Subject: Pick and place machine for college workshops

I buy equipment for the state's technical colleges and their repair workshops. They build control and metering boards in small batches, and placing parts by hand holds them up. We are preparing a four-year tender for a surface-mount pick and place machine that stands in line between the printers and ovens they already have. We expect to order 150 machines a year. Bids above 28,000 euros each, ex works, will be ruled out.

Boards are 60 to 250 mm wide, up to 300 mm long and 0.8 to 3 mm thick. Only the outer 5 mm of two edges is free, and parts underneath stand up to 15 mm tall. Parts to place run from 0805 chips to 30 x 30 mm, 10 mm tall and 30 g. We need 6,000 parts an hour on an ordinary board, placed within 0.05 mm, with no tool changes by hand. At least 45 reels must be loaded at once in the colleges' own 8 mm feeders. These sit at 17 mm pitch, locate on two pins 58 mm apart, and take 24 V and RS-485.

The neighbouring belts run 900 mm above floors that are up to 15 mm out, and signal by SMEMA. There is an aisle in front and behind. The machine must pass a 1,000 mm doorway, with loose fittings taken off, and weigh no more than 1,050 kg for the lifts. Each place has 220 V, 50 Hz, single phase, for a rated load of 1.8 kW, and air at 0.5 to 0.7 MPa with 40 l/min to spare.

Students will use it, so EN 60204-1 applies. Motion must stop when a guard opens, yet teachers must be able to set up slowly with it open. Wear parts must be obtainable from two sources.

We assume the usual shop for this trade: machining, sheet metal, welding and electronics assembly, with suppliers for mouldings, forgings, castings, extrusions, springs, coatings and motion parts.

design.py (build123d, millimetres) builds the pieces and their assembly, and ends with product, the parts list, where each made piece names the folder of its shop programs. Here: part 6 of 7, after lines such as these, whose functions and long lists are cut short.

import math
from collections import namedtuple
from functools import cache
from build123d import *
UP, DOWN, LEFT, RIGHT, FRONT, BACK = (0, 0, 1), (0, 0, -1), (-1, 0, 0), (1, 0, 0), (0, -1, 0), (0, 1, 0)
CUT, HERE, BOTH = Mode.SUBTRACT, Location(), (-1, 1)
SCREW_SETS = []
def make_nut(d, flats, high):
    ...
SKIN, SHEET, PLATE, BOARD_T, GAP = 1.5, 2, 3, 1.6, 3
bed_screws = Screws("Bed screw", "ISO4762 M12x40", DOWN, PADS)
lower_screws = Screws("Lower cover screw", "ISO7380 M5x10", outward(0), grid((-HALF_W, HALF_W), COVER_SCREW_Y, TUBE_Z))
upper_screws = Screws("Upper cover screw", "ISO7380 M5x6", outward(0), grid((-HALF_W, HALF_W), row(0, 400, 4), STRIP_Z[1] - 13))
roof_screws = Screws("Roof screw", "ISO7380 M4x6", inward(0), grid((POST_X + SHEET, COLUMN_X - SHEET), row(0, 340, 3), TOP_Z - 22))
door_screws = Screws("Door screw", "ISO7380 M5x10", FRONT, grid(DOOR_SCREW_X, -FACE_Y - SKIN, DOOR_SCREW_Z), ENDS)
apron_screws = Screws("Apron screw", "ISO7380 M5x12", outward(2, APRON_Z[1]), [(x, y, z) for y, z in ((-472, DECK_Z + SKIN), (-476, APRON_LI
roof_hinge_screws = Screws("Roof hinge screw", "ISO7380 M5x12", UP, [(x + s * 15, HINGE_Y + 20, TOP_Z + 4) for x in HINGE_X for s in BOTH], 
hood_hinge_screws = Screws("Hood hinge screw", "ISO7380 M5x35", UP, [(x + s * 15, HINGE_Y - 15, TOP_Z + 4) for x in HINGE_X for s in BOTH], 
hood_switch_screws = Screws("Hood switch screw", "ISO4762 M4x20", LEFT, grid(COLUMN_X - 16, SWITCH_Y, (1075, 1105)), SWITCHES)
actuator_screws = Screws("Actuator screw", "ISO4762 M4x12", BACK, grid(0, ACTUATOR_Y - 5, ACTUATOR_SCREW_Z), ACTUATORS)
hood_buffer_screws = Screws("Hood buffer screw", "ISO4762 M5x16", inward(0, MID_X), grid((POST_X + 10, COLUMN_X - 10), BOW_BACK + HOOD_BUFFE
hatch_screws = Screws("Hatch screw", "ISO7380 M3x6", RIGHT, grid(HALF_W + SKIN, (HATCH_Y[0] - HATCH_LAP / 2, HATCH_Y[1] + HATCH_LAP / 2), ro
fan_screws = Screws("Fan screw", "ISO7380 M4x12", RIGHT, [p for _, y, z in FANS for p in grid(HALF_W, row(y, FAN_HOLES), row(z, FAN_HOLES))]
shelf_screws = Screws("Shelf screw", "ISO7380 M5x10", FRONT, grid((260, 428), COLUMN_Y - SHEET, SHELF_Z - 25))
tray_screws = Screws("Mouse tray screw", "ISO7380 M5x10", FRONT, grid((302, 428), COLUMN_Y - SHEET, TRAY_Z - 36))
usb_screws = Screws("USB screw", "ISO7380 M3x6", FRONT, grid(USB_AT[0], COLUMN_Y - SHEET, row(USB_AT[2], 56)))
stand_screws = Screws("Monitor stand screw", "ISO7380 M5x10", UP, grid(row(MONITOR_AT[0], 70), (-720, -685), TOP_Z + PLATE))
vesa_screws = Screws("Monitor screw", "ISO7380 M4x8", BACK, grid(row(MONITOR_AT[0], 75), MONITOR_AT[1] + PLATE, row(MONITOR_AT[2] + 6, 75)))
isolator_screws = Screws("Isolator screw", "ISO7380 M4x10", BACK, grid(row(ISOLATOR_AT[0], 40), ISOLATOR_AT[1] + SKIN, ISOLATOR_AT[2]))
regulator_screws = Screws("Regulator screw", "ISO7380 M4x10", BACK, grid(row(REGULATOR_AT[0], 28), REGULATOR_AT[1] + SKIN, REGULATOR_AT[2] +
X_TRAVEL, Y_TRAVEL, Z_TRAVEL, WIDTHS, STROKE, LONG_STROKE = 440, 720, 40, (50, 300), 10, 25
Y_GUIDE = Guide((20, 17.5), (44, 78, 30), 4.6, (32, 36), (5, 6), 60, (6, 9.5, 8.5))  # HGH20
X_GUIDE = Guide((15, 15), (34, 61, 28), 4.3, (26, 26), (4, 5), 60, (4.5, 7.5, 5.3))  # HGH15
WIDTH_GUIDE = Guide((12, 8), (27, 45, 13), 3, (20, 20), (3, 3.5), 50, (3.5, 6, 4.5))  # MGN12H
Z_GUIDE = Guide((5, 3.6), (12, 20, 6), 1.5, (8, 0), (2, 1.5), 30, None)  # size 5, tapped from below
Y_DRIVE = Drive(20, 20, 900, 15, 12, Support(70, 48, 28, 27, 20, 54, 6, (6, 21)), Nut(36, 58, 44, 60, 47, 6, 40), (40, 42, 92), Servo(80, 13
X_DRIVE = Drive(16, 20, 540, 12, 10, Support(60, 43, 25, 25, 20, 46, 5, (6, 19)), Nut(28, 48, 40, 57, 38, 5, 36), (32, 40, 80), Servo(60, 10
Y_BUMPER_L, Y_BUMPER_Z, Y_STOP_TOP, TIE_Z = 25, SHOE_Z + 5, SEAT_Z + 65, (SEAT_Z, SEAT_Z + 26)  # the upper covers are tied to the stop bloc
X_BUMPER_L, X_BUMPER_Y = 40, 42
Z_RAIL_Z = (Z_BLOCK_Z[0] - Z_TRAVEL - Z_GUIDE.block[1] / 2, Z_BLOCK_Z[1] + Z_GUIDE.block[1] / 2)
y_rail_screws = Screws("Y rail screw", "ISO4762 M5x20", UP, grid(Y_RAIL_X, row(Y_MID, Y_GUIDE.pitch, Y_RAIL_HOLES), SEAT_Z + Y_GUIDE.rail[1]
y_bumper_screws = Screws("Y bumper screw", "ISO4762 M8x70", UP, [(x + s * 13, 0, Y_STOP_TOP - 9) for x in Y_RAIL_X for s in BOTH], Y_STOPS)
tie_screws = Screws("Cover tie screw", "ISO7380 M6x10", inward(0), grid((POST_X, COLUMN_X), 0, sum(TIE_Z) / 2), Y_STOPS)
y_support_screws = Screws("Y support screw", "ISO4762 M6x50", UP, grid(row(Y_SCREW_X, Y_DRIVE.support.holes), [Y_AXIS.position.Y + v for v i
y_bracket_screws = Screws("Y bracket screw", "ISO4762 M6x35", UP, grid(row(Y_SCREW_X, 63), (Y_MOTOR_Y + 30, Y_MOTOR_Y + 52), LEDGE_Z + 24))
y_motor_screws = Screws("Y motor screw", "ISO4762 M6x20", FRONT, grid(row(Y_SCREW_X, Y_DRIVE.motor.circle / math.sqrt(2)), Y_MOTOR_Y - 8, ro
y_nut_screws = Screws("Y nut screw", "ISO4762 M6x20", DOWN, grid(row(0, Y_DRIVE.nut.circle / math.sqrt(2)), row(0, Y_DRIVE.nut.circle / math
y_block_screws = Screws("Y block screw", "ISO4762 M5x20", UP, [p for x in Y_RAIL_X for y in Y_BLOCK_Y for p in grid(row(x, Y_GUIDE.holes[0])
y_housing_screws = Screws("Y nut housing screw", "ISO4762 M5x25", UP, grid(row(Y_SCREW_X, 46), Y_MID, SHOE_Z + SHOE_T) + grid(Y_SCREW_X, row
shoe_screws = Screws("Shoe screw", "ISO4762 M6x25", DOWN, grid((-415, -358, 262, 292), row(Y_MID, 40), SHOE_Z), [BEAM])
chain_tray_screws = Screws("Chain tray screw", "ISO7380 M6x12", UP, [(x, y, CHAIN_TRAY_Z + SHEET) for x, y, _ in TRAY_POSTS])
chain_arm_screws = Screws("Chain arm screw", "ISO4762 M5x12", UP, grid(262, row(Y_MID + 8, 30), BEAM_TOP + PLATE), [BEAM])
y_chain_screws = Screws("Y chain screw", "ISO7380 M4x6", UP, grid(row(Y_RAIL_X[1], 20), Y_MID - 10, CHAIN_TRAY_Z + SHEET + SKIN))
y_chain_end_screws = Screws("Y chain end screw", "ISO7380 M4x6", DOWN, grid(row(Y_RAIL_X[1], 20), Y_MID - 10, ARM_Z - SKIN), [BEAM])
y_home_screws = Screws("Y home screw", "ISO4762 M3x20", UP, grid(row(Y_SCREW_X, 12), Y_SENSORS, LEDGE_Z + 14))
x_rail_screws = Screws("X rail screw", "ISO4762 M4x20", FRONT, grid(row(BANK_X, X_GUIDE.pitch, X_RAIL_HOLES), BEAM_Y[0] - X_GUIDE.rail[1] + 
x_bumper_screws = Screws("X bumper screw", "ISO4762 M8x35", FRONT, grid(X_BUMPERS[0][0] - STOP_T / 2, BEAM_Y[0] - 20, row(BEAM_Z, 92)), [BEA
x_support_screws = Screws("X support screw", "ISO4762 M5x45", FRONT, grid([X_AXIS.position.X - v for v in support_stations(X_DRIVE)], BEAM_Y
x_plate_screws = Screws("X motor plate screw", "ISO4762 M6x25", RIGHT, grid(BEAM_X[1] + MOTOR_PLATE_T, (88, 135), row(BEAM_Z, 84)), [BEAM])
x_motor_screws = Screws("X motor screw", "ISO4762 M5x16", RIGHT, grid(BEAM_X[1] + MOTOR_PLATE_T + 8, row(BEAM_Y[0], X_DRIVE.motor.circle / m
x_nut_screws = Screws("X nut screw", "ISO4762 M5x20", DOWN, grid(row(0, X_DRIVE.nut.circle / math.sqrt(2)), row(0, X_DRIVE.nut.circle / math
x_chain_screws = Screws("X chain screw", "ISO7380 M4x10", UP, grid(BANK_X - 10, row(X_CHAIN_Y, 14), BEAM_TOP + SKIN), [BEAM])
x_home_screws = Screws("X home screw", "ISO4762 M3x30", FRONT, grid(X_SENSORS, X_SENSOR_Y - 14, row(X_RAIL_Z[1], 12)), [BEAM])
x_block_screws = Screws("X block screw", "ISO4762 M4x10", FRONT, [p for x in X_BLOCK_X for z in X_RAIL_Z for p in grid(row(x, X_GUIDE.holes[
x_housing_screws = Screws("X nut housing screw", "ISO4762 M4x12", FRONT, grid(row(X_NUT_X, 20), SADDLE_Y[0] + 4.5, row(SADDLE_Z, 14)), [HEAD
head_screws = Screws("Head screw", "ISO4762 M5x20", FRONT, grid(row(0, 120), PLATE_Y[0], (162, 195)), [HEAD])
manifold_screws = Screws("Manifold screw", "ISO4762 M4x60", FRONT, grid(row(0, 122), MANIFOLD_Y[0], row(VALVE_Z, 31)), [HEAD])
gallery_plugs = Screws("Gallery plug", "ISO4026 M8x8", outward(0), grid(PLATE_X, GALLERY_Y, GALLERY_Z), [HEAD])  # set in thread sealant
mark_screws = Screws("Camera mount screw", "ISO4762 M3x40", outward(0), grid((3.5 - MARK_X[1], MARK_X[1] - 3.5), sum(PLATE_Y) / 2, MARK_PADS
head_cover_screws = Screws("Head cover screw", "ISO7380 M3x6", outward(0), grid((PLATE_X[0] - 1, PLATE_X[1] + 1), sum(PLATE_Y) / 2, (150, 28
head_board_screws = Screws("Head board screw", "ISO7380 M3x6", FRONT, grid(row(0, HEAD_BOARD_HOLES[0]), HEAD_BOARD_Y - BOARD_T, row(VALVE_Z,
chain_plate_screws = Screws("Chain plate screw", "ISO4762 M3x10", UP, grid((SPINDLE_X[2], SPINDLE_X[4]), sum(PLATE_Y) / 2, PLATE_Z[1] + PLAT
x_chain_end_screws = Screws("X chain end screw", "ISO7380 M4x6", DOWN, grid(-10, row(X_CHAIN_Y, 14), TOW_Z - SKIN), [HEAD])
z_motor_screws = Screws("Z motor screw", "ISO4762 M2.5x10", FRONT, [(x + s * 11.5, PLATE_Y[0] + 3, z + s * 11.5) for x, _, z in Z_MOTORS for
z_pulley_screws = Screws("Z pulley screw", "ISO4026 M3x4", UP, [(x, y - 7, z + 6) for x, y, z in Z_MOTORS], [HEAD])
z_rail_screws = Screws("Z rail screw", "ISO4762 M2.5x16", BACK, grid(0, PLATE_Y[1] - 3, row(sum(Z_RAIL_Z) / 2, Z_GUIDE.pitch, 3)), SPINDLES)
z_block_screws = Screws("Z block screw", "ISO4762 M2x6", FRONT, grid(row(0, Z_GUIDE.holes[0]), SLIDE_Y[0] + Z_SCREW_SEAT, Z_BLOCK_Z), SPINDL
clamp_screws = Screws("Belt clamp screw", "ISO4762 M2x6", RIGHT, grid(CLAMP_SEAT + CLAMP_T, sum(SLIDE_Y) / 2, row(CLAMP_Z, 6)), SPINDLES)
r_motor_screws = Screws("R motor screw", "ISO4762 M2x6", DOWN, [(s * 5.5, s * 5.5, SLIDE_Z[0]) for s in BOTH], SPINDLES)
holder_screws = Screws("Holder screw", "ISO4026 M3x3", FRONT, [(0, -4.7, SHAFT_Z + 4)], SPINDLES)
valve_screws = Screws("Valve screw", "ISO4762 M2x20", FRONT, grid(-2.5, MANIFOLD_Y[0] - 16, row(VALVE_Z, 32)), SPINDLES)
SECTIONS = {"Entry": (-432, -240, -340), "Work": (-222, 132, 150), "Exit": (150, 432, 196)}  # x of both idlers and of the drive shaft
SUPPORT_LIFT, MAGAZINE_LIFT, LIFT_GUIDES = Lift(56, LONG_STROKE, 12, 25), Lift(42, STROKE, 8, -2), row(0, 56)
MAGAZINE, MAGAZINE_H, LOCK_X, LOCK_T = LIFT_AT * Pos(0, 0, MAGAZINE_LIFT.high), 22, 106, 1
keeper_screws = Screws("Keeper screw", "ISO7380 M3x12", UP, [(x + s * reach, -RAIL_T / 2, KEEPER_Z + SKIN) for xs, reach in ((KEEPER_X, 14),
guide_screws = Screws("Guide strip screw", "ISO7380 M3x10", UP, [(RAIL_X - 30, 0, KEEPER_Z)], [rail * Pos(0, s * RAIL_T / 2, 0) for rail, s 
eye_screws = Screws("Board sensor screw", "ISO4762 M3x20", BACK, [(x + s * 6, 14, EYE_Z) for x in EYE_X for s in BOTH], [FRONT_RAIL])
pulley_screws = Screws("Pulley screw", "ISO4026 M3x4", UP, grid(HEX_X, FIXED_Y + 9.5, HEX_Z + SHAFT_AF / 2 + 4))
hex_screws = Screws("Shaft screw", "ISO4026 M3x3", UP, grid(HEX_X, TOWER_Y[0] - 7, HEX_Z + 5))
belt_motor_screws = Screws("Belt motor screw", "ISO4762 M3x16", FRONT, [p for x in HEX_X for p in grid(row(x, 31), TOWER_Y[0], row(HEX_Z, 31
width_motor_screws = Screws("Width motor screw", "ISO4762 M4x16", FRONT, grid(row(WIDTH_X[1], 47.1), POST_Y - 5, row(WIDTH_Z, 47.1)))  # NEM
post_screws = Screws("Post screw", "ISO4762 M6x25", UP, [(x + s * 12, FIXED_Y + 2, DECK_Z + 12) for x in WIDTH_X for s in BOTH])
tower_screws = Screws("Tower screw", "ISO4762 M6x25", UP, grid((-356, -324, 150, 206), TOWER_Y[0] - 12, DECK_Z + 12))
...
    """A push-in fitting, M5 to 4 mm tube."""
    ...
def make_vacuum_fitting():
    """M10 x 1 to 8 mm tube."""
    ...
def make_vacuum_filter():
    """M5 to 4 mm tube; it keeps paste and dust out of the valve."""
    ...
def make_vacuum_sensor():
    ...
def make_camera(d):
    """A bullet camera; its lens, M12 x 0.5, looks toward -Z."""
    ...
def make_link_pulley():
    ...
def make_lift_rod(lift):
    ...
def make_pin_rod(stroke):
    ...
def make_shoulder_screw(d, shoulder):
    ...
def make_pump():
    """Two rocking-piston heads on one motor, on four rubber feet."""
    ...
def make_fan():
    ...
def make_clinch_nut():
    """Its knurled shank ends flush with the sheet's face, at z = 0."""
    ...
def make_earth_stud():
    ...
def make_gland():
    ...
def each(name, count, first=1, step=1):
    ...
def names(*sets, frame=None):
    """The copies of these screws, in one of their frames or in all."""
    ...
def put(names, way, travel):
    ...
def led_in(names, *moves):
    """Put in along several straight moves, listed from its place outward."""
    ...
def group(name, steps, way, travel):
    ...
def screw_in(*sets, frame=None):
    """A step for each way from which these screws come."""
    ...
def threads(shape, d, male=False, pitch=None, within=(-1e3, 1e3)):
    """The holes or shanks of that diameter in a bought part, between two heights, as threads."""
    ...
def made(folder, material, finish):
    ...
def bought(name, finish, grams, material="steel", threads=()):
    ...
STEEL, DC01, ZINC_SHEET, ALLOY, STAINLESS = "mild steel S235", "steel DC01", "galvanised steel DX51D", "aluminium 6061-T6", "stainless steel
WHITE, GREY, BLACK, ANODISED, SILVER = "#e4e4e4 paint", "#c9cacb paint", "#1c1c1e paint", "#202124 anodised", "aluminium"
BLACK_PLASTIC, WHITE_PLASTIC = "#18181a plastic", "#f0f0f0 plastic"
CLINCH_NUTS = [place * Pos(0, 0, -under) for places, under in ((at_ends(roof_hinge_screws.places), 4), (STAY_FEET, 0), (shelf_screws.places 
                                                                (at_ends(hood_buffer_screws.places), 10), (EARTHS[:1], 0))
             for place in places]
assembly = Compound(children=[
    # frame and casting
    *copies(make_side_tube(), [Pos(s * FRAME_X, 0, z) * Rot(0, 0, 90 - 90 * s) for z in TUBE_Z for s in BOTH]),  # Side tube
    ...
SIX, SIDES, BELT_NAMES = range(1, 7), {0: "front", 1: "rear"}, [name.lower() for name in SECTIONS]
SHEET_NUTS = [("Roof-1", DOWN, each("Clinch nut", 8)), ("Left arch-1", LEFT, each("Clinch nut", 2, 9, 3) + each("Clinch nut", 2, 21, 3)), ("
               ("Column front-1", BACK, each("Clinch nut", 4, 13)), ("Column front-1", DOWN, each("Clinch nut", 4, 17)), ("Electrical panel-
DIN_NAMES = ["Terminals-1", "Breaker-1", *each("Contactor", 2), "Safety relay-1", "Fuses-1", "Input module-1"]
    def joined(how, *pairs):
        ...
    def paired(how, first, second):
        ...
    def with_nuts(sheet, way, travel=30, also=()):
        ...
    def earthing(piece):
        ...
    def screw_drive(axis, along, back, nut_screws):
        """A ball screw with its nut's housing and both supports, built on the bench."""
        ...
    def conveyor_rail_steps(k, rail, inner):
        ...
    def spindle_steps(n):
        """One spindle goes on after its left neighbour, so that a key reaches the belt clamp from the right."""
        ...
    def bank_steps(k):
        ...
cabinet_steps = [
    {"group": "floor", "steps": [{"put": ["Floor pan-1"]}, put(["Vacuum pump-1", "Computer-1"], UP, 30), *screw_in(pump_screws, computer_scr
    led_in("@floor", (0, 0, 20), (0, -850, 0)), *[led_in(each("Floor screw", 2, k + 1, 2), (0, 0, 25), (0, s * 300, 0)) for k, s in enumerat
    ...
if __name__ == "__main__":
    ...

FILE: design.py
    lower_cover_steps = [
        *group("left lower cover", [{"put": ["Left lower skin-1"]}, put("Seam strip-1", RIGHT, 20), put("Post foot-1", FRONT, 30), put("Post foot-2", BACK, 30), *earthing("Left lower skin-1"), put(each("Post cheek", 2), RIGHT, 20)], UP, 620),
        *group("right lower cover", [{"put": ["Column foot-1"]}, put(["Switch recess-1", "Air recess-1"], BACK, 20), put("Right lower skin-1", RIGHT, 20), put("Seam strip-2", LEFT, 20), *earthing("Right lower skin-1"), put("Rear foot-1", BACK, 20),
                                     put(["Column cheek-1", "Rear cheek-1"], LEFT, 20), put(["Readout-1", "Readout window-1"], FRONT, 40), put(["Isolator-1", "Isolator knob-1"], FRONT, 110),
                                     put(["Regulator-1", "Gauge face-1", "Gauge hand-1", "Filter bowl-1", "Oil bowl-1", "Sight dome-1", "Air coupling-1", "Air elbow-1"], FRONT, 110), *screw_in(isolator_screws, regulator_screws),
                                     put("Grommet-1", UP, 10), put(["Gland-1", *each("Line socket", 2)], BACK, 25), put(each("Panel nut", 3, 3), FRONT, 25)], UP, 620),
        put("Hatch-1", RIGHT, 10), *screw_in(lower_screws, hatch_screws), *[led_in(f"Fan-{k + 1}", (-70, 0, 0), (0, -s * 30, 0), (0, 0, 450)) for k, s in enumerate(BOTH)], *screw_in(fan_screws)]
    conveyor_steps = [
        put(each("Width rail", 2), UP, 20), *screw_in(width_rail_screws), put(each("Width block", 2), FRONT, 130), put([*each("Width bumper", 2), *each("Carrier", 2), "Home sensor-3"], UP, 40), *screw_in(width_bumper_screws, carrier_screws, width_home_screws),
        put(["Support cylinder-1", "Support rod-1"], UP, 50), *screw_in(support_lift_screws), put("Support table-1", UP, 30), *screw_in(support_screws),
        put(["Width screw-1", "Left nut-1"], FRONT, 380),
        *group("bearing post", [{"put": ["Bearing post-1"]}, put(["Screw outer ring-1", "Screw inner ring-1"], BACK, 30)], FRONT, 40), put("Motor post-1", UP, 130), *screw_in(post_screws),
        put(["Width motor-1", "Width rotor-1", "Right nut-1"], FRONT, 400), *screw_in(width_motor_screws, width_nut_screws),
        *group("towers", [{"put": ["Left tower-1", "Right tower-1"]}, *[put([f"Screw outer ring-{n}", f"Screw inner ring-{n}"], FRONT, 30) for n in (2, 3)],
                          *[put([f"Belt motor-{n}", f"Belt rotor-{n}"], BACK, 30) for n in (1, 2, 3)], *screw_in(belt_motor_screws),
                          put(["Link jockey stud-1", "Link jockey-1"], BACK, 30), put("Link jockey washer-1", FRONT, 10), put("Link jockey nut-1", FRONT, 10)], BACK, 60), led_in(names(tower_screws), (0, 0, 30), (0, -30, 0), (0, 0, 270)),
        put("Earth lock washer-2", UP, 10), put("Earth lug-2", UP, 10), *screw_in(deck_earth_screws),
        put(each("Link pulley", 2), BACK, 25), *screw_in(link_screws), {"put": ["Link belt-1"], "in_place": "wound"},
        {"group": "front rail", "steps": [*conveyor_rail_steps(0, "Front rail-1", BACK), put(each("Board sensor", 3), BACK, 20), *screw_in(eye_screws)]},
        led_in("@front rail", (0, 8, 0), (0, 0, 24), (-900, 0, 0)), *screw_in(front_rail_screws),
        *group("stop", [{"put": ["Stop post-1"]}, put(["Stop cylinder-1", "Stop rod-1"], LEFT, 20), *screw_in(stop_screws)], UP, 150), *screw_in(stop_post_screws),
        {"group": "rear rail", "steps": conveyor_rail_steps(1, "Rear rail-1", FRONT)}, led_in("@rear rail", (0, -8, 0), (0, 0, 24), (-900, 0, 0)), *screw_in(rear_rail_screws),
        put(each("Hexagon shaft", 3), FRONT, 360), *screw_in(pulley_screws, hex_screws),
        *group("support pins", [{"put": each("Support pin", 3)}, put(each("Pin magnet", 3), DOWN, 10)], UP, 120)]
    station_steps = [
        *group("fast cameras", [{"put": ["Fast bridge-1", "Station bridge-1"]}, put(["Fast well-1", "Fine well-1"], UP, 20), *screw_in(well_screws), put([*each("Fast camera", 6), "Fine camera-1"], DOWN, 30),
                                put(["Fast light-1", "Fine light-1", "Reject bin-1"], UP, 50), *screw_in(fast_light_screws, fine_light_screws, bin_screws)], UP, 200), *screw_in(bridge_screws),
        put(["Lift cylinder-1", "Lift rod-1"], UP, 50), *screw_in(magazine_lift_screws), put("Magazine-1", UP, 30), *screw_in(magazine_screws),
        put(["Wide nozzle-1", "Cup nozzle-1"], UP, 20), *group("lock", [{"put": ["Pin cylinder-1", "Pin rod-1"]}, put("Lock plate-1", LEFT, 10), *screw_in(lock_plate_screws)], UP, 40), put(each("Shoulder screw", 2), UP, 15), *screw_in(lock_screws),
        *bank_steps(0), *bank_steps(1)]
    y_steps = [
        put(each("Y rail", 2), UP, 30), *screw_in(y_rail_screws), put(each("Y block", 2, 1, 2), FRONT, 450), put(each("Y block", 2, 2, 2), BACK, 490),
        *[step for n, (side, k) in enumerate(((side, k) for side in ("Left", "Right") for k in SIDES), 1)
          for step in group(f"Y stop {n}", [{"put": [f"{side} stop block-{k + 1}"]}, put(f"Y bumper-{n}", (BACK, FRONT)[k], 15)], UP, 40)],
        put(["Home sensor-1", "Limit sensor-1"], UP, 30), *screw_in(y_bumper_screws, y_home_screws),
        *group("Y screw", screw_drive("Y", BACK, FRONT, y_nut_screws), UP, 80), put("Y coupling-1", FRONT, 40), put("Y motor bracket-1", FRONT, 80), *screw_in(y_support_screws, y_bracket_screws),
        put(["Y motor-1", "Y rotor-1"], FRONT, 50), *screw_in(y_motor_screws)]
    beam_steps = [
        *group("beam", [{"put": ["Beam-1"]}, put(each("X rail", 2), FRONT, 30), *screw_in(x_rail_screws),
                        put(each("X block", 2, 1, 2), LEFT, 350), put(each("X block", 2, 2, 2), RIGHT, 260),
                        *group("X screw", screw_drive("X", LEFT, RIGHT, x_nut_screws), FRONT, 70), *screw_in(x_support_screws), put(each("Shoe dowel", 4), DOWN, 15), put(["Left shoe-1", "Right shoe-1"], DOWN, 20), *screw_in(shoe_screws)], UP, 80),
        put(names(y_block_screws, y_housing_screws), UP, 300), put(each("Sensor sleeve", 4), FRONT, 15), put(["Home sensor-2", "Limit sensor-2"], FRONT, 30), *screw_in(x_home_screws), put("X coupling-1", RIGHT, 60),
        *group("X stop", [{"put": ["X stop block-1"]}, put("X bumper-1", RIGHT, 15)], FRONT, 40), *screw_in(x_bumper_screws),
        *group("X motor plate", [{"put": ["X motor plate-1"]}, put("X bumper-2", LEFT, 15)], RIGHT, 60), *screw_in(x_plate_screws), put(["X motor-1", "X rotor-1"], RIGHT, 40), *screw_in(x_motor_screws),
        put("Saddle-1", FRONT, 30), *screw_in(x_block_screws, x_housing_screws), put(each("Head dowel", 2), FRONT, 15)]
    head_steps = [
        {"put": ["Head plate-1"]}, *[put([f"Z rail-{n}", *each("Z block", 2, 2 * n - 1)], FRONT, 15) for n in SIX], *screw_in(z_rail_screws),
        *[step for n in SIX for step in group(f"Z motor {n}", [{"put": [f"Z motor-{n}", f"Z rotor-{n}"]}, put(f"Z pulley-{n}", FRONT, 25), put(f"Z pulley screw-{n}", UP, 10)], BACK, 30)],
        *screw_in(z_motor_screws), *[put([f"Z idler stud-{n}", f"Z idler-{n}"], FRONT, 15) for n in SIX], *[step for n in SIX for step in spindle_steps(n)],
        *group("manifold", [{"put": ["Manifold-1"]}, *screw_in(gallery_plugs), put(["Fitting-1", *each("Vacuum filter", 6)], DOWN, 10), put(["Vacuum fitting-1", *each("Vacuum sensor", 6)], UP, 10), put(each("Spring post", 6, 2, 2), BACK, 10),
                            put([*each("Valve", 6), *each("Head spacer", 4)], FRONT, 10), *screw_in(valve_screws)], FRONT, 50), *screw_in(manifold_screws), put(each("Z spring", 6), FRONT, 40),
        *[step for n, side, way in ((1, "Left", LEFT), (2, "Right", RIGHT))
          for step in group(f"mark camera {n}", [{"put": [f"{side} camera mount-1"]}, put(f"Mark camera-{n}", UP, 25), put(f"Ring light-{n}", DOWN, 20)], way, 20)],
        *screw_in(mark_screws), put("Chain plate-1", UP, 10), *screw_in(chain_plate_screws)]
    upper_cover_steps = [
        *group("left upper cover", [{"put": ["Left upper skin-1"]}, *earthing("Left upper skin-1"), put("Post rim-1", (0, -1, 1), 30), put("Post rim-2", (0, 1, 1), 30), *with_nuts("Left arch-1", RIGHT)], UP, 700),
        *group("right upper cover", [{"put": ["Right upper skin-1"]}, *earthing("Right upper skin-1"), *with_nuts("Column front-1", (0, -1, 1)), put("Rear rim-1", (0, 1, 1), 30), *with_nuts("Right arch-1", LEFT), put("Button plate-1", FRONT, 10),
                                     put(["Stop button-1", "Stop mushroom-1"], FRONT, 60), *[put([f"Button-{n}", f"{cap} cap-1"], FRONT, 45) for n, cap in enumerate(("Start", "Reset", "Halt", "Light"), 1)],
                                     put(["Panel nut-1", *each("Button nut", 4)], BACK, 60), put(["Beacon-1", "Green lamp-1", "Amber lamp-1", "Red lamp-1", "Beacon cap-1"], UP, 25), put("Panel nut-2", DOWN, 25),
                                     put(["Stop button-2", "Stop mushroom-2"], BACK, 60), put("Key switch-1", BACK, 55), put(each("Panel nut", 2, 6), FRONT, 60)], UP, 700),
        *screw_in(upper_screws), *[led_in(each("Cover tie screw", 2, first, 2), (way * 20, 0, 0), (0, 0, 600)) for first, way in ((1, 1), (2, -1))],
        put([*each("Hood switch", 2), *each("Hood buffer", 2, 2)], LEFT, 20), put(each("Hood buffer", 2, 1, 3), RIGHT, 20), *screw_in(hood_switch_screws, hood_buffer_screws), *with_nuts("Roof-1", UP, 50, earthing("Roof-1")),
        *[led_in(each("Roof screw", 3, first), (way * 12, 0, 0), (0, 0, -60), (0, -1100, 0)) for first, way in ((1, 1), (4, -1))]]
    console_steps = [
        put("USB panel-1", FRONT, 30), *screw_in(usb_screws), put(each("USB plug", 2), FRONT, 20),
        *group("shelf", [{"put": ["Shelf-1"]}, put("Shelf bracket-1", DOWN, 20), put("Shelf grommet-1", UP, 10)], FRONT, 30), *screw_in(shelf_screws),
        *group("mouse tray", [{"put": ["Mouse tray-1"]}, put("Tray bracket-1", DOWN, 20)], FRONT, 30), *screw_in(tray_screws),
        put("Keyboard-1", UP, 50), put("Mouse pad-1", FRONT, 150), put("Mouse-1", FRONT, 150), put("Monitor stand-1", UP, 20), *screw_in(stand_screws),
        put(["Monitor-1", "Screen-1", "Monitor plug-1"], FRONT, 30), *screw_in(vesa_screws)]

    product = {
        "name": "Charmhigh TC06 chip mounter",
        "yearly": 150,
        "pieces": {
            "Side tube": made("side_tube", STEEL, GREY),
            "Floor tube": made("floor_tube", STEEL, GREY),
            "Top tube": made("top_tube", STEEL, GREY),
            "Leg": made("leg", STEEL, GREY),
            "Panel leg": made("panel_leg", STEEL, GREY),
            "Pad": made("pad", STEEL, GREY),
            "Left foot plate": made("left_foot_plate", STEEL, GREY),
            "Right foot plate": made("right_foot_plate", STEEL, GREY),
            "Foot": bought("levelling foot M20 x 120, pad 138", BLACK, 1450, threads=threads(make_foot(), 20, True)),
            "Foot nut": {"bought": "ISO4032 M20", "finish": "blackened steel"},
            "Casting": made("casting", "cast iron", "#26272a paint"),
            "Floor pan": made("floor_pan", ZINC_SHEET, "zinc steel"),
            "Electrical panel": made("electrical_panel", ZINC_SHEET, "zinc steel"),
            "Servo drive": bought("AC servo drive 220 V 750 W, 15 A peak", BLACK_PLASTIC, 1300, "ABS V0"),
            "Logic supply": bought("power supply 220 V to 24 V 350 W", SILVER, 760, "aluminium"),
            "Stepper supply": bought("power supply 220 V to 24 V 450 W", SILVER, 850, "aluminium"),
            "Mains filter": bought("mains filter 250 V 16 A", "zinc steel", 280),
            "Stepper drive": bought("four-axis stepper drive 24 V 3 A", BLACK, 480, "aluminium"),
            "Valve bank": bought("bank of five 5/2 solenoid valves 24 V", SILVER, 620, "aluminium"),
            "Dump valve": bought("3/2 dump valve G1/4, 24 V 2 W, with a gauge port at its inlet", SILVER, 260, "aluminium"),
            "Blow-off regulator": bought("low-pressure regulator 0.005 to 0.1 MPa, set to 0.03", SILVER, 180, "aluminium"),
            "DIN rail": bought("top-hat rail 35 x 7.5 x 280", "zinc steel", 95),
            "Terminals": bought("terminal blocks with earth, clip-on", "grey plastic", 90, "PA6 V0"),
            "Breaker": bought("two-pole circuit breaker 16 A, clip-on", WHITE_PLASTIC, 220, "PA6 V0"),
            "Contactor": bought("contactor 18 A with mirror contact, coil 24 V, clip-on", "grey plastic", 480, "PA6 V0"),
            "Safety relay": bought("two-channel safety relay 24 V, clip-on", "yellow plastic", 190, "PA6 V0"),
            "Fuses": bought("eight fuse terminals 24 V on two levels, 2 to 12 A, clip-on", "grey plastic", 140, "PA6 V0"),
            "Input module": bought("RS-485 module 24 V, twelve inputs and two relays, clip-on", "grey plastic", 90, "PA6 V0"),
            "Control spacer": bought("spacer M3 x 10", "brass", 2, "brass", threads(make_spacer(10), 3) + threads(make_spacer(10), 3, True)),
            "Control board": made("control_board", "FR4", "green plastic"),
            "Computer": bought("industrial computer 220 V 200 W with motion and camera cards", BLACK, 6500, "aluminium"),
            "Vacuum pump": bought("twin-head vacuum pump 220 V 320 W", "#8fa3a0 paint", 7500, "aluminium", threads(make_pump(), 5)),
            "Fan": bought("fan 120 x 25, 24 V 4 W", BLACK_PLASTIC, 160, "PBT-GF30", threads(make_fan(), 4)),
            "Left lower skin": made("left_lower_skin", DC01, WHITE),
            "Right lower skin": made("right_lower_skin", DC01, WHITE),
            "Hatch": made("hatch", DC01, WHITE),
            "Post foot": made("post_foot", DC01, WHITE),
            "Post cheek": made("post_cheek", DC01, WHITE),
            "Column foot": made("column_foot", DC01, WHITE),
            "Rear foot": made("rear_foot", DC01, WHITE),
            "Column cheek": made("column_cheek", DC01, WHITE),
            "Rear cheek": made("rear_cheek", DC01, WHITE),
            "Switch recess": made("switch_recess", DC01, WHITE),
            "Air recess": made("air_recess", DC01, WHITE),
            "Seam strip": made("seam_strip", DC01, WHITE),
            "Left upper skin": made("left_upper_skin", DC01, WHITE),
            "Right upper skin": made("right_upper_skin", DC01, WHITE),
            "Left arch": made("left_arch", DC01, WHITE),
            "Right arch": made("right_arch", DC01, WHITE),
            "Post rim": made("post_rim", DC01, WHITE),
            "Column front": made("column_front", DC01, WHITE),
            "Rear rim": made("rear_rim", DC01, WHITE),
            "Roof": made("roof", DC01, WHITE),
            "Door": made("door", DC01, GREY),
            "Door head": made("door_head", DC01, GREY),
            "Door stud": bought("shoulder screw 5 x M4", "zinc steel", 2, threads=threads(make_shoulder_screw(4, SKIN + 0.2), 4, True)),
            "Apron": made("apron", DC01, BLACK),
            "Door handle": bought("snap-in pocket handle 104 x 44", BLACK_PLASTIC, 18, "ABS"),
            "Hood bow": made("hood_bow", STEEL, "#e0101c paint"),
            "Hood bar": made("hood_bar", STEEL, "#e0101c paint"),
            "Hood rail": made("hood_rail", DC01, "#e0101c paint"),
            "Hood lug": made("hood_lug", STEEL, "#e0101c paint"),
            "Hood pane": made("hood_pane", "acrylic", "#141416 plastic"),
            "Hood handle": bought("snap-in pocket handle 104 x 44", BLACK_PLASTIC, 18, "ABS"),

            "Roof leaf": bought("stop hinge 50 x 54, 60 degrees", BLACK, 45, "zinc"),
            "Hood nut": {"bought": "ISO4032 M5", "finish": "blackened steel"},
            "Hood leaf": bought("stop hinge 50 x 54, 60 degrees", BLACK, 35, "zinc"),
            "Gas spring tube": bought("gas spring 6/15, 50 N, with friction stop", BLACK, 90),
            "Gas spring rod": bought("gas spring 6/15, 50 N, with friction stop", "chrome", 50),
            "Foot stud": bought("shoulder screw 6 x M5", "zinc steel", 5, threads=threads(make_stay_stud(), 5, True)),
            "Hood stud": bought("shoulder screw 6 x M5", "zinc steel", 5, threads=threads(make_stay_stud(), 5, True)),
            "Hood switch": bought("coded magnetic safety switch 24 V", "yellow plastic", 45, "PA6"),
            "Hood actuator": bought("coded actuator for a magnetic safety switch", "yellow plastic", 25, "PA6"),
            "Hood buffer": bought("urethane buffer 20 x 16 with steel washer", "black rubber", 6, "TPU"),
            "Button plate": made("button_plate", DC01, "#d4d4d6 paint"),
            "Stop button": bought("emergency stop button 22 mm, 2 NC", "#e2c21a plastic", 45, "PA6", threads(make_stop_body(), 22, True, 1.5)),
            "Stop mushroom": bought("emergency stop button 22 mm, 2 NC", "#b3171c plastic", 12, "PA6"),
            "Key switch": bought("key switch 22 mm, 24 V, two channels", "chrome", 50, "PA6", threads(make_key_switch(), 22, True, 1.5)),
            "Line socket": bought("SMEMA socket, 14 poles", BLACK_PLASTIC, 18, "PA6", threads(make_line_socket(), 22, True, 1.5)),
            "Button": bought("push button 19 mm, 24 V", "chrome", 22, "stainless steel", threads(make_button_body(), 19, True, 1)),
            "Start cap": bought("push button 19 mm, 24 V", "#1d5a3a plastic", 2, "PC"),
            "Reset cap": bought("push button 19 mm, 24 V", "#23239a plastic", 2, "PC"),
            "Halt cap": bought("push button 19 mm, 24 V", "#a01c26 plastic", 2, "PC"),
            "Light cap": bought("push button 19 mm, 24 V", WHITE_PLASTIC, 2, "PC"),
            "Button nut": bought("panel nut M19 x 1", "chrome", 6, "brass", threads(make_nut(19, 24, 4), 19, pitch=1)),
            "Panel nut": bought("panel nut M22 x 1.5", BLACK_PLASTIC, 3, "PA6", threads(make_nut(22, 28, 5), 22, pitch=1.5)),
            "Clinch nut": bought("self-clinching nut M5 for 2 mm sheet", "zinc steel", 1.3, threads=threads(make_clinch_nut(), 5)),
            "Grommet": bought("grommet 14 x 9 for 1.5 mm sheet", "black rubber", 1, "rubber"),
            "Shelf grommet": bought("grommet 14 x 9 for 2 mm sheet", "black rubber", 1, "rubber"),
            "Earth stud": bought("earthing weld stud M5 x 10, flange 13", "copper", 2.5, threads=threads(make_earth_stud(), 5, True)),
            "Earth nut": {"bought": "ISO4032 M5", "finish": "zinc steel"},
            "Earth lock washer": bought("serrated lock washer DIN 6798 A5", "zinc steel", 0.2),
            "Earth lug": bought("ring terminal lug M5, 2.5 mm2", "tin", 1, "copper"),
            "Gland": bought("cable gland M22 x 1.5", BLACK_PLASTIC, 14, "PA6", threads(make_gland(), 22, True, 1.5)),
            "Readout": bought("digital pressure switch 24 V, snap-in", "#cfcfc8 plastic", 40, "PA6"),
            "Readout window": bought("digital pressure switch 24 V, snap-in", BLACK_PLASTIC, 2, "PC"),
            "Isolator": bought("rotary isolator 250 V 25 A", "#f0a010 plastic", 110, "PA6 V0", threads(make_isolator(), 4)),
            "Isolator knob": bought("rotary isolator 250 V 25 A", "#d0200c plastic", 15, "PA6 V0"),
            "Regulator": bought("filter regulator G1/4 with gauge and lubricator", BLACK, 420, "aluminium", threads(make_regulator(), 4)),
            "Gauge face": bought("filter regulator G1/4 with gauge and lubricator", "#dfe3ee plastic", 3, "PC"),
            "Gauge hand": bought("filter regulator G1/4 with gauge and lubricator", BLACK, 0.1, "aluminium"),
            "Filter bowl": bought("filter regulator G1/4 with gauge and lubricator", "clear", 25, "PC"),
            "Oil bowl": bought("filter regulator G1/4 with gauge and lubricator", "clear", 15, "PC"),
            "Sight dome": bought("filter regulator G1/4 with gauge and lubricator", "clear", 2, "PC"),
            "Air coupling": bought("filter regulator G1/4 with gauge and lubricator", "chrome", 40, "brass"),
            "Air elbow": bought("filter regulator G1/4 with gauge and lubricator", "chrome", 20, "brass"),
            "USB panel": bought("panel with three USB sockets", "#d4d4d6 plastic", 30, "ABS"),
            "USB plug": bought("USB plug", WHITE_PLASTIC, 5, "PVC"),
            "Shelf": made("shelf", DC01, "#ececec paint"),
            "Shelf bracket": made("shelf_bracket", DC01, "#ececec paint"),
            "Mouse tray": made("mouse_tray", DC01, "#ececec paint"),
            "Tray bracket": made("tray_bracket", DC01, "#ececec paint"),
            "Keyboard": bought("USB keyboard", WHITE_PLASTIC, 480, "ABS"),
            "Mouse pad": bought("mouse pad", "black rubber", 40, "rubber"),
            "Mouse": bought("USB mouse", WHITE_PLASTIC, 80, "ABS"),
            "Monitor stand": made("monitor_stand", DC01, WHITE),
            "Monitor": bought("12.1 inch monitor 24 V 15 W, VESA 75", "#e2e2e4 plastic", 1500, "ABS", threads(make_monitor(), 4)),
            "Screen": bought("12.1 inch monitor 24 V 15 W, VESA 75", "#d6e6fa plastic", 250, "glass"),
            "Monitor plug": bought("12.1 inch monitor 24 V 15 W, VESA 75", BLACK_PLASTIC, 20, "PVC"),
            "Beacon": bought("signal tower 40 mm, 24 V, three lamps", WHITE_PLASTIC, 150, "ABS", threads(make_beacon_base(), 22, True, 1.5, (-14, 0))),
            "Green lamp": bought("signal tower 40 mm, 24 V, three lamps", "#7cc48c plastic", 40, "PC"),
            "Amber lamp": bought("signal tower 40 mm, 24 V, three lamps", "#f2c060 plastic", 40, "PC"),
            "Red lamp": bought("signal tower 40 mm, 24 V, three lamps", "#ec8088 plastic", 40, "PC"),
            "Beacon cap": bought("signal tower 40 mm, 24 V, three lamps", WHITE_PLASTIC, 8, "ABS"),
            "Y rail": bought("linear guide HGH20CA x 980", "steel", 2170),
            "Y block": bought("linear guide HGH20CA x 980", "steel", 300, threads=threads(make_block(Y_GUIDE), 5)),
            "Left stop block": made("left_stop_block", ALLOY, ANODISED),
            "Right stop block": made("right_stop_block", ALLOY, ANODISED),
            "Y bumper": bought("urethane buffer 25 x 25 with steel stud M6, 20 J", "#c8a840 plastic", 22, "TPU", threads(make_buffer(Y_BUMPER_L), 6, True)),
            "Y ball screw": bought("ground ball screw 2020 with nut", "steel", 2340, threads=threads(make_ball_screw(Y_DRIVE), 15, True, 1, (-38, 0))),
            "Y ball nut": bought("ground ball screw 2020 with nut", "steel", 380),
            "Y fixed support": bought("support unit BK15 with angular-contact pair and lock nut", "blackened steel", 480),
            "Y fixed rings": bought("support unit BK15 with angular-contact pair and lock nut", "steel", 90, threads=threads(make_support_ring(Y_DRIVE, True), 15, pitch=1)),
            "Y far support": bought("support unit BF15 with ball bearing", "blackened steel", 360),
            "Y far ring": bought("support unit BF15 with ball bearing", "steel", 30),
            "Y coupling": bought("disc coupling 40 x 50 with clamp hubs, 12 to 19", SILVER, 130, "aluminium"),
            "Y motor": bought("AC servo motor 220 V 750 W, 2.4 N m, 17-bit encoder", BLACK, 1900, "aluminium"),
            "Y rotor": bought("AC servo motor 220 V 750 W, 2.4 N m, 17-bit encoder", "steel", 800),
            "Y motor bracket": made("y_motor_bracket", ALLOY, ANODISED),
            "Y nut housing": made("y_nut_housing", ALLOY, ANODISED),
            "Home sensor": bought("photoelectric sensor 24 V", BLACK_PLASTIC, 12, "PBT"),
            "Limit sensor": bought("photoelectric sensor 24 V", BLACK_PLASTIC, 12, "PBT"),
            "Sensor sleeve": bought("distance sleeve 3.2 x 6 x 10", "brass", 1.7, "brass"),
            "Tray post": made("tray_post", "free-cutting steel 11SMnPb30", "blackened steel"),
            "Chain tray": made("chain_tray", DC01, BLACK),
            "Y chain": {**bought("one-piece cable carrier 19 x 37, R45, links on a band", BLACK_PLASTIC, 160, "PA6"), "flexible": True},
            "Chain arm": made("chain_arm", DC01, BLACK),
            "Left shoe": made("left_shoe", ALLOY, ANODISED),
            "Right shoe": made("right_shoe", ALLOY, ANODISED),
            "Beam": made("beam", "aluminium A356", BLACK),
            "Shoe dowel": {"bought": "ISO2338 10x20"},
            "X rail": bought("linear guide HGH15CA x 630", "steel", 910),
            "X block": bought("linear guide HGH15CA x 630", "steel", 180, threads=threads(make_block(X_GUIDE), 4)),
            "X stop block": made("x_stop_block", ALLOY, ANODISED),
            "X bumper": bought("urethane buffer 25 x 40 with steel stud M6, 30 J", "#c8a840 plastic", 30, "TPU", threads(make_buffer(X_BUMPER_L), 6, True)),
            "X ball screw": bought("ground ball screw 1620 with nut", "steel", 900, threads=threads(make_ball_screw(X_DRIVE), 12, True, 1, (-38, 0))),
            "X ball nut": bought("ground ball screw 1620 with nut", "steel", 220),
            "X fixed support": bought("support unit BK12 with angular-contact pair and lock nut", "blackened steel", 350),
            "X fixed rings": bought("support unit BK12 with angular-contact pair and lock nut", "steel", 60, threads=threads(make_support_ring(X_DRIVE, True), 12, pitch=1)),
            "X far support": bought("support unit BF12 with ball bearing", "blackened steel", 280),
            "X far ring": bought("support unit BF12 with ball bearing", "steel", 20),
            "X coupling": bought("disc coupling 32 x 40 with clamp hubs, 10 to 14", SILVER, 70, "aluminium"),
            "X motor": bought("AC servo motor 220 V 400 W, 1.27 N m, 17-bit encoder", BLACK, 950, "aluminium"),
            "X rotor": bought("AC servo motor 220 V 400 W, 1.27 N m, 17-bit encoder", "steel", 350),
            "X motor plate": made("x_motor_plate", ALLOY, ANODISED),
            "X nut housing": made("x_nut_housing", ALLOY, ANODISED),
            "X chain": {**bought("one-piece cable carrier 15 x 27, R36, links on a band", BLACK_PLASTIC, 80, "PA6"), "flexible": True},
            "Saddle": made("saddle", ALLOY, ANODISED),
            "Head plate": made("head_plate", ALLOY, ANODISED),
            "Head dowel": {"bought": "ISO2338 6x20"},
            "Z rail": bought("miniature linear guide 5 x 84", "steel", 11, threads=threads(make_rail(Z_GUIDE, Z_RAIL_Z[1] - Z_RAIL_Z[0], 3), 2.5)),
            "Z block": bought("miniature linear guide 5 x 84", "steel", 5, threads=threads(make_block(Z_GUIDE), 2)),
            "Z motor": bought("closed-loop stepper motor NEMA 11 with driver, 24 V 1 A, 0.12 N m", BLACK, 150, threads=threads(make_stepper(28, 56, 22, 23, 2.5, 4), 2.5)),
            "Z rotor": bought("closed-loop stepper motor NEMA 11 with driver, 24 V 1 A, 0.12 N m", "steel", 40),
            "Z pulley": bought("timing pulley 2GT, 16 teeth, bore 5", SILVER, 4, "aluminium", threads(make_z_pulley(), 3)),
            "Z idler stud": bought("idler 2GT, 16 teeth, on ball bearing with stud M3", "steel", 1.2, threads=threads(make_idler_stud(3, 9.3, 2), 3, True, within=(-6, 0))),
            "Z idler": bought("idler 2GT, 16 teeth, on ball bearing with stud M3", SILVER, 3, "aluminium"),
            "Short Z belt": bought("timing belt 242-2GT-6", "black rubber", 2, "rubber"),
            "Long Z belt": bought("timing belt 306-2GT-6", "black rubber", 3, "rubber"),
            "Slide": made("slide", ALLOY, ANODISED),
            "Belt clamp": made("belt_clamp", STAINLESS, "stainless steel"),
            "R motor": bought("hollow-shaft stepper motor 16 x 42, 24 V 0.5 A, 0.02 N m", BLACK, 42, threads=threads(make_r_motor(), 2) + threads(make_r_motor(), 6)),
            "R shaft": bought("hollow-shaft stepper motor 16 x 42, 24 V 0.5 A, 0.02 N m", "steel", 14),
            "Swivel": bought("vacuum swivel M6 for 4 mm tube", "brass", 6, "brass", threads(make_swivel(), 6, True)),
            "Holder": made("holder", "stainless steel 303", "stainless steel"),
            "Holder ring": {"bought": "ORING 5.5x1"},
            "Holder ball": {"bought": "BALL 2.5"},
            "Holder band": bought("urethane band 8.5 x 1 x 4, stretched", "#c8a840 plastic", 0.2, "TPU"),
            "Nozzle": bought("spring-tip nozzle with ceramic end", "blackened steel", 3),
            "Wide nozzle": bought("spring-tip nozzle, bore 2.4", "blackened steel", 3),
            "Cup nozzle": bought("spring-tip nozzle with rubber lip, bore 5.6", "blackened steel", 3),
            "Spring post": bought("spring post M3", "stainless steel", 1, threads=threads(make_spring_post(), 3, True)),
            "Z spring": made("z_spring", "spring steel", "steel"),
            "Manifold": made("manifold", ALLOY, ANODISED),
            "Valve": bought("3/2 solenoid valve 24 V 1.5 W", "#e6e0cc plastic", 22, "PBT"),
            "Fitting": bought("push-in fitting M5 for 4 mm tube", "chrome", 3, "brass", threads(make_fitting(), 5, True)),
            "Vacuum fitting": bought("push-in fitting M10 x 1 for 8 mm tube", "chrome", 12, "brass", threads(make_vacuum_fitting(), 10, True, 1)),
            "Vacuum filter": bought("vacuum filter M5 for 4 mm tube", "#dfe3ee plastic", 4, "PC", threads(make_vacuum_filter(), 5, True)),
            "Vacuum sensor": bought("vacuum sensor M5, 3.3 V", BLACK_PLASTIC, 5, "PBT", threads(make_vacuum_sensor(), 5, True)),
            "Head spacer": bought("spacer M3 x 25", "brass", 5, "brass", threads(make_spacer(25), 3) + threads(make_spacer(25), 3, True)),
            "Head board": made("head_board", "FR4", "green plastic"),
            "Left camera mount": made("left_camera_mount", ALLOY, ANODISED),
            "Right camera mount": made("right_camera_mount", ALLOY, ANODISED),
            "Mark camera": bought("mark camera with S-mount lens, 5 V", BLACK, 45, "aluminium", threads(make_camera(22), 12, True, 0.5)),
            "Ring light": bought("LED ring light 24 V 1 W", "red plastic", 4, "PC"),
            "Head cover": made("head_cover", "aluminium 5052-H32", WHITE),
            "Chain plate": made("chain_plate", "aluminium 5052-H32", ANODISED),
            "Front rail": made("front_rail", ALLOY, "#55565a anodised"),
            "Rear rail": made("rear_rail", ALLOY, "#55565a anodised"),
            "Guide strip": made("guide_strip", ALLOY, "#55565a anodised"),
            "Clamp strip": made("clamp_strip", STAINLESS, "stainless steel"),
            "Strip screw": bought("shoulder screw 4 x 1.6, M3", "stainless steel", 1, threads=threads(make_shoulder_screw(3, SKIN + 0.1), 3, True)),
            "Keeper": made("keeper", STAINLESS, "stainless steel"),
            "Lead-in strip": made("lead_in_strip", STAINLESS, "stainless steel"),
            "Idler stud": bought("flanged idler 14 on ball bearing with stud M4", "steel", 2, threads=threads(make_idler_stud(4, 5.8, 1.6), 4, True, within=(-6, 0))),
            "Idler": bought("flanged idler 14 on ball bearing with stud M4", "steel", 5),
            "Jockey stud": bought("flanged idler 14 on ball bearing with stud M4 x 16", "steel", 3, threads=threads(make_idler_stud(4, 5.8, 1.6, 16), 4, True, within=(-16, 0))),
            "Jockey": bought("flanged idler 14 on ball bearing with stud M4 x 16", "steel", 5),
            "Jockey washer": {"bought": "ISO7089 M4"},
            "Jockey nut": {"bought": "ISO4032 M4"},
            "Belt pulley": made("belt_pulley", ALLOY, SILVER),
            "Pulley outer ring": {"bought": "BEARING 6802"},
            "Pulley inner ring": {"bought": "BEARING 6802"},
            "Entry belt": bought("antistatic flat belt 4 x 1, endless", "#1fa37c rubber", 3, "TPU"),
            "Work belt": bought("antistatic flat belt 4 x 1, endless", "#1fa37c rubber", 4, "TPU"),
            "Exit belt": bought("antistatic flat belt 4 x 1, endless", "#1fa37c rubber", 4, "TPU"),
            "Hexagon shaft": made("hexagon_shaft", "stainless steel 303", "stainless steel"),
            "Belt motor": bought("stepper motor NEMA 17, 24 V 1.5 A, 0.4 N m", BLACK, 220, threads=threads(make_stepper(42, 40, 22, 31, 3, 5), 3)),
            "Belt rotor": bought("stepper motor NEMA 17, 24 V 1.5 A, 0.4 N m", "steel", 70),
            "Board sensor": bought("slim photoelectric sensor 24 V", BLACK_PLASTIC, 12, "PBT"),
            "Bearing post": made("bearing_post", ALLOY, ANODISED),
            "Motor post": made("motor_post", ALLOY, ANODISED),
            "Left tower": made("left_tower", ALLOY, ANODISED),
            "Right tower": made("right_tower", ALLOY, ANODISED),
            "Carrier": made("carrier", ALLOY, ANODISED),
            "Width rail": bought("linear guide MGN12H x 295", "steel", 190),
            "Width block": bought("linear guide MGN12H x 295", "steel", 54, threads=threads(make_block(WIDTH_GUIDE), 3)),
            "Width bumper": bought("urethane bumper 20 x 20 x 24", "#c8a840 plastic", 10, "TPU"),
            "Width motor": bought("stepper motor NEMA 23, 24 V 2 A, 0.9 N m, with lead screw Tr10x2 and nut", BLACK, 560),
            "Width rotor": bought("stepper motor NEMA 23, 24 V 2 A, 0.9 N m, with lead screw Tr10x2 and nut", "steel", 380),
            "Right nut": bought("stepper motor NEMA 23, 24 V 2 A, 0.9 N m, with lead screw Tr10x2 and nut", "brass", 25, "bronze"),
            "Width screw": bought("lead screw Tr10x2 with nut", "steel", 210),
            "Left nut": bought("lead screw Tr10x2 with nut", "brass", 25, "bronze"),
            "Screw outer ring": {"bought": "BEARING 698"},
            "Screw inner ring": {"bought": "BEARING 698"},
            "Link pulley": bought("timing pulley 2GT, 32 teeth, bore 8", SILVER, 11, "aluminium", threads(make_link_pulley(), 3)),
            "Link belt": bought("timing belt 1126-2GT-6", "black rubber", 9, "rubber"),
            "Link jockey stud": bought("idler 2GT, 16 teeth, on ball bearing with stud M3 x 16", "steel", 1.8, threads=threads(make_idler_stud(3, 9.3, 2, 16), 3, True, within=(-16, 0))),
            "Link jockey": bought("idler 2GT, 16 teeth, on ball bearing with stud M3 x 16", SILVER, 3, "aluminium"),
            "Link jockey washer": {"bought": "ISO7089 M3"},
            "Link jockey nut": {"bought": "ISO4032 M3"},
            "Support cylinder": bought("guided air cylinder 25 x 25 with ball bushes and reed switches", SILVER, 450, "aluminium"),
            "Support rod": bought("guided air cylinder 25 x 25 with ball bushes and reed switches", "steel", 260, threads=threads(make_lift_rod(SUPPORT_LIFT), 5)),
            "Lift cylinder": bought("guided air cylinder 25 x 10 with reed switches", SILVER, 330, "aluminium"),
            "Lift rod": bought("guided air cylinder 25 x 10 with reed switches", "steel", 150, threads=threads(make_lift_rod(MAGAZINE_LIFT), 5)),
            "Support table": made("support_table", STEEL, "nickel"),
            "Support pin": made("support_pin", ALLOY, SILVER),
            "Pin magnet": {"bought": "MAGNET 10x3"},
            "Stop post": made("stop_post", ALLOY, ANODISED),
            "Stop cylinder": bought("air cylinder 10 x 25 with reed switches", SILVER, 38, "aluminium"),
            "Stop rod": bought("air cylinder 10 x 25 with reed switches", "steel", 10),
            "Pin cylinder": bought("air cylinder 10 x 10", SILVER, 28, "aluminium"),
            "Pin rod": bought("air cylinder 10 x 10", "steel", 8, threads=threads(make_pin_rod(STROKE), 3)),
            "Feeder table": made("feeder_table", ALLOY, "#808184 anodised"),
            "Table dowel": {"bought": "ISO2338 10x20"},
            "Latch bar": made("latch_bar", STAINLESS, "stainless steel"),
            "Feeder wall": made("feeder_wall", ALLOY, "#707174 anodised"),
            "Feeder guard": made("feeder_guard", DC01, "#505154 paint"),
            "Feeder spacer": bought("spacer M3 x 6", "brass", 1, "brass", threads(make_spacer(6), 3) + threads(make_spacer(6), 3, True)),
            "Feeder board": made("feeder_board", "FR4", BLACK_PLASTIC),
            "Fast bridge": made("fast_bridge", STEEL, BLACK),
            "Station bridge": made("station_bridge", STEEL, BLACK),
            "Fast well": made("fast_well", ALLOY, ANODISED),
            "Fine well": made("fine_well", ALLOY, ANODISED),
            "Fast camera": bought("fast camera with S-mount lens, 5 V", BLACK, 25, "aluminium", threads(make_camera(16), 12, True, 0.5)),
            "Fine camera": bought("fine camera with S-mount lens, 5 V", BLACK, 55, "aluminium", threads(make_camera(24), 12, True, 0.5)),
            "Fast light": made("fast_light", "FR4", BLACK_PLASTIC),
            "Fine light": made("fine_light", "FR4", BLACK_PLASTIC),
            "Reject bin": made("reject_bin", STAINLESS, "stainless steel"),
            "Magazine": made("magazine", ALLOY, ANODISED),
            "Lock plate": made("lock_plate", STAINLESS, "stainless steel"),
            "Shoulder screw": bought("shoulder screw 4 x M3", "stainless steel", 1, threads=threads(make_shoulder_screw(3, LOCK_T + 0.2), 3, True)),

            **{screws.name: {"bought": screws.standard} for screws in SCREW_SETS},
        },
        "bodies": {
            "frame": ["Casting-1"],
            "Y screw": ["Y ball screw-1", "Y fixed rings-1", "Y far ring-1", "Y coupling-1", "Y rotor-1"],
            "beam": ["Beam-1", "Left shoe-1", "Right shoe-1", *each("Y block", 4), "Y ball nut-1", "Y nut housing-1", "Chain arm-1", *each("X rail", 2), *each("X bumper", 2), "X fixed support-1", "X far support-1", "X motor-1", "X motor plate-1", "X stop block-1", *each("Shoe dowel", 4), "Home sensor-2", "Limit sensor-2", *each("Sensor sleeve", 4), "X chain-1",
                     *names(y_nut_screws, y_block_screws, y_housing_screws, shoe_screws, chain_arm_screws, y_chain_end_screws, x_rail_screws, x_bumper_screws, x_support_screws, x_plate_screws, x_motor_screws, x_chain_screws, x_home_screws)],
            "X screw": ["X ball screw-1", "X fixed rings-1", "X far ring-1", "X coupling-1", "X rotor-1"],
            "head": ["Head plate-1", "Saddle-1", *each("Head dowel", 2), *each("X block", 4), "X ball nut-1", "X nut housing-1", *each("Z rail", 6), *each("Z motor", 6), *each("Z idler stud", 6), *each("Short Z belt", 3), *each("Long Z belt", 3), *each("Z spring", 6), *each("Spring post", 6, 2, 2), "Manifold-1", *each("Valve", 6), "Fitting-1", "Vacuum fitting-1", *each("Vacuum filter", 6),
                     *each("Vacuum sensor", 6), *each("Head spacer", 4), "Head board-1", "Left camera mount-1", "Right camera mount-1", *each("Mark camera", 2), *each("Ring light", 2), "Head cover-1", "Chain plate-1",
                     *names(x_nut_screws, x_block_screws, x_housing_screws, head_screws, manifold_screws, gallery_plugs, mark_screws, head_cover_screws, head_board_screws, chain_plate_screws, x_chain_end_screws, z_motor_screws, z_rail_screws, valve_screws)],
            **{f"Z motor {n}": [f"Z rotor-{n}", f"Z pulley-{n}", f"Z pulley screw-{n}"] for n in SIX},
            **{f"Z idler {n}": [f"Z idler-{n}"] for n in SIX},
            **{f"slide {n}": [f"Slide-{n}", *each("Z block", 2, 2 * n - 1), f"Belt clamp-{n}", f"R motor-{n}", f"Swivel-{n}", f"Spring post-{2 * n - 1}", *names(z_block_screws, clamp_screws, r_motor_screws, frame=n - 1)] for n in SIX},
            **{f"R{n}": [f"R shaft-{n}", f"Holder-{n}", f"Holder ring-{n}", *each("Holder ball", 2, 2 * n - 1), f"Holder band-{n}", f"Nozzle-{n}", f"Holder screw-{n}"] for n in SIX},
            "rear rail": ["Rear rail-1", *each("Carrier", 2), *each("Width block", 2), "Left nut-1", "Right nut-1", "Guide strip-2", *each("Keeper", 5, 6), *each("Lead-in strip", 2, 3), *each("Idler stud", 6, 7), *each("Pulley outer ring", 3, 4),
                          *[name for part in ("Strip screw", "Jockey stud", "Jockey washer", "Jockey nut") for name in each(part, 3, 4)],
                          *[f"{name} belt-2" for name in SECTIONS], *names(keeper_screws, guide_screws, frame=1), *names(rear_rail_screws, carrier_screws, width_nut_screws)],
            "width motor": ["Width rotor-1", "Screw inner ring-3", "Link pulley-2", "Link pulley screw-2"],
            "width screw": ["Width screw-1", *each("Screw inner ring", 2), "Link pulley-1", "Link pulley screw-1"],
            **{f"{name} belt": [f"Hexagon shaft-{n}", f"Belt rotor-{n}", f"Belt pulley-{n}", f"Pulley inner ring-{n}", f"Pulley screw-{n}", f"Shaft screw-{n}"] for n, name in enumerate(BELT_NAMES, 1)},
            **{f"{name} rear pulley": [f"Belt pulley-{n}", f"Pulley inner ring-{n}"] for n, name in enumerate(BELT_NAMES, 4)},
            **{f"idler {n}": [f"Idler-{n}"] for n in range(1, 13)},
            **{f"jockey {n}": [f"Jockey-{n}"] for n in SIX},
            "link jockey": ["Link jockey-1"],
            **{f"{side} clamp": [f"Clamp strip-{k + 1}"] for k, side in SIDES.items()},
            "support": ["Support table-1", "Support rod-1", *each("Support pin", 3), *each("Pin magnet", 3), *names(support_screws)],
            "stop": ["Stop rod-1"],
            "magazine": ["Magazine-1", "Lift rod-1", "Pin cylinder-1", *each("Shoulder screw", 2), "Wide nozzle-1", "Cup nozzle-1", *names(magazine_screws, lock_screws)],
            "lock": ["Lock plate-1", "Pin rod-1", *names(lock_plate_screws)],
            **{f"{side} hood": [f"Hood {part}-{k + 1}" for part in ("bar", "rail", "pane", "handle", "actuator")] + [name for part in ("bow", "lug", "leaf", "stud") for name in each(f"Hood {part}", 2, 2 * k + 1)]
               + names(hood_hinge_screws, actuator_screws, frame=k) + each("Hood nut", 4, 4 * k + 1) for k, side in SIDES.items()},
            **{f"gas spring {part} {n}": [f"Gas spring {part}-{n}"] for part in ("tube", "rod") for n in range(1, 5)},
        },
        "joins": [
            *joined("weld", (each("Side tube", 2), each("Floor tube", 2)), (each("Side tube", 2, 3), each("Top tube", 2)), (["Side tube-1", "Side tube-3"], ["Leg-1", "Leg-2", "Panel leg-1"]), (["Side tube-2", "Side tube-4"], ["Leg-3", "Leg-4", "Panel leg-2"]),
                    ("Side tube-1", each("Left foot plate", 2)), ("Side tube-2", each("Right foot plate", 2)), ("Side tube-3", each("Pad", 2)), ("Side tube-4", each("Pad", 2, 3)), ("Top tube-1", each("Pad", 2, 1, 2)), ("Top tube-2", each("Pad", 2, 2, 2))),  # MIG
            *joined("weld", ("Left lower skin-1", ["Seam strip-1", *each("Post foot", 2)]), ("Post foot-1", "Post cheek-1"), ("Post foot-2", "Post cheek-2"), ("Right lower skin-1", ["Seam strip-2", "Column foot-1", "Rear foot-1"]),
                    ("Column foot-1", ["Column cheek-1", "Switch recess-1", "Air recess-1"]), ("Rear foot-1", "Rear cheek-1"), (each("Post rim", 2), ["Left upper skin-1", "Left arch-1"]), (["Column front-1", "Rear rim-1"], ["Right upper skin-1", "Right arch-1"]),
                    ("Shelf-1", "Shelf bracket-1"), ("Mouse tray-1", "Tray bracket-1")),  # TIG, dressed flush outside
            *[join for k in SIDES for join in joined("weld", ([f"Hood bar-{k + 1}", f"Hood rail-{k + 1}"], each("Hood bow", 2, 2 * k + 1))) + joined("glue", (f"Hood pane-{k + 1}", each("Hood bow", 2, 2 * k + 1)))],
            *joined("press", *[(nuts, sheet) for sheet, _, nuts in SHEET_NUTS]), *paired("snap", [*each("Grommet", 3), "Shelf grommet-1"], ["Air recess-1", *each("Feeder guard", 2), "Shelf-1"]),
            *paired("weld", each("Hood lug", 4), each("Hood bow", 4)), *paired("snap", [*each("Hood handle", 2), *each("Door handle", 2), "Readout-1"], [*each("Hood rail", 2), *each("Door", 2), "Column foot-1"]),
            *paired("weld", each("Door", 2), each("Door head", 2)), *paired("weld", each("Earth stud", len(EARTH_STUDS)), EARTH_STUDS),  # spot and stud welds
            *joined("press", ("Beam-1", each("Shoe dowel", 4)), ("Saddle-1", each("Head dowel", 2)), ("Casting-1", each("Table dowel", 4))),
            *joined("snap", ("DIN rail-1", DIN_NAMES)), *joined("press", ("USB panel-1", each("USB plug", 2))),
            *joined("rests", ("Keyboard-1", "Shelf-1"), ("Mouse pad-1", "Mouse tray-1"), ("Mouse-1", "Mouse pad-1")),
            *[join for axis in "XY" for join in joined("clamp", (f"{axis} coupling-1", [f"{axis} ball screw-1", f"{axis} rotor-1"])) + joined("press", (f"{axis} far ring-1", f"{axis} ball screw-1"))],
            *paired("press", each("Nozzle", 6), each("Holder ring", 6)), *paired("glue", each("Ring light", 2), ["Left camera mount-1", "Right camera mount-1"]),
            *paired("press", each("Pulley inner ring", 6), each("Belt pulley", 6)), *joined("press", ("Front rail-1", each("Pulley outer ring", 3)), ("Rear rail-1", each("Pulley outer ring", 3, 4))),
            *paired("press", each("Screw outer ring", 3), ["Bearing post-1", "Left tower-1", "Right tower-1"]), *paired("press", each("Screw inner ring", 3), ["Width screw-1", "Width screw-1", "Width rotor-1"]),
            *paired("glue", each("Pin magnet", 3), each("Support pin", 3)), *joined("magnet", ("Support table-1", each("Pin magnet", 3))),
        ],
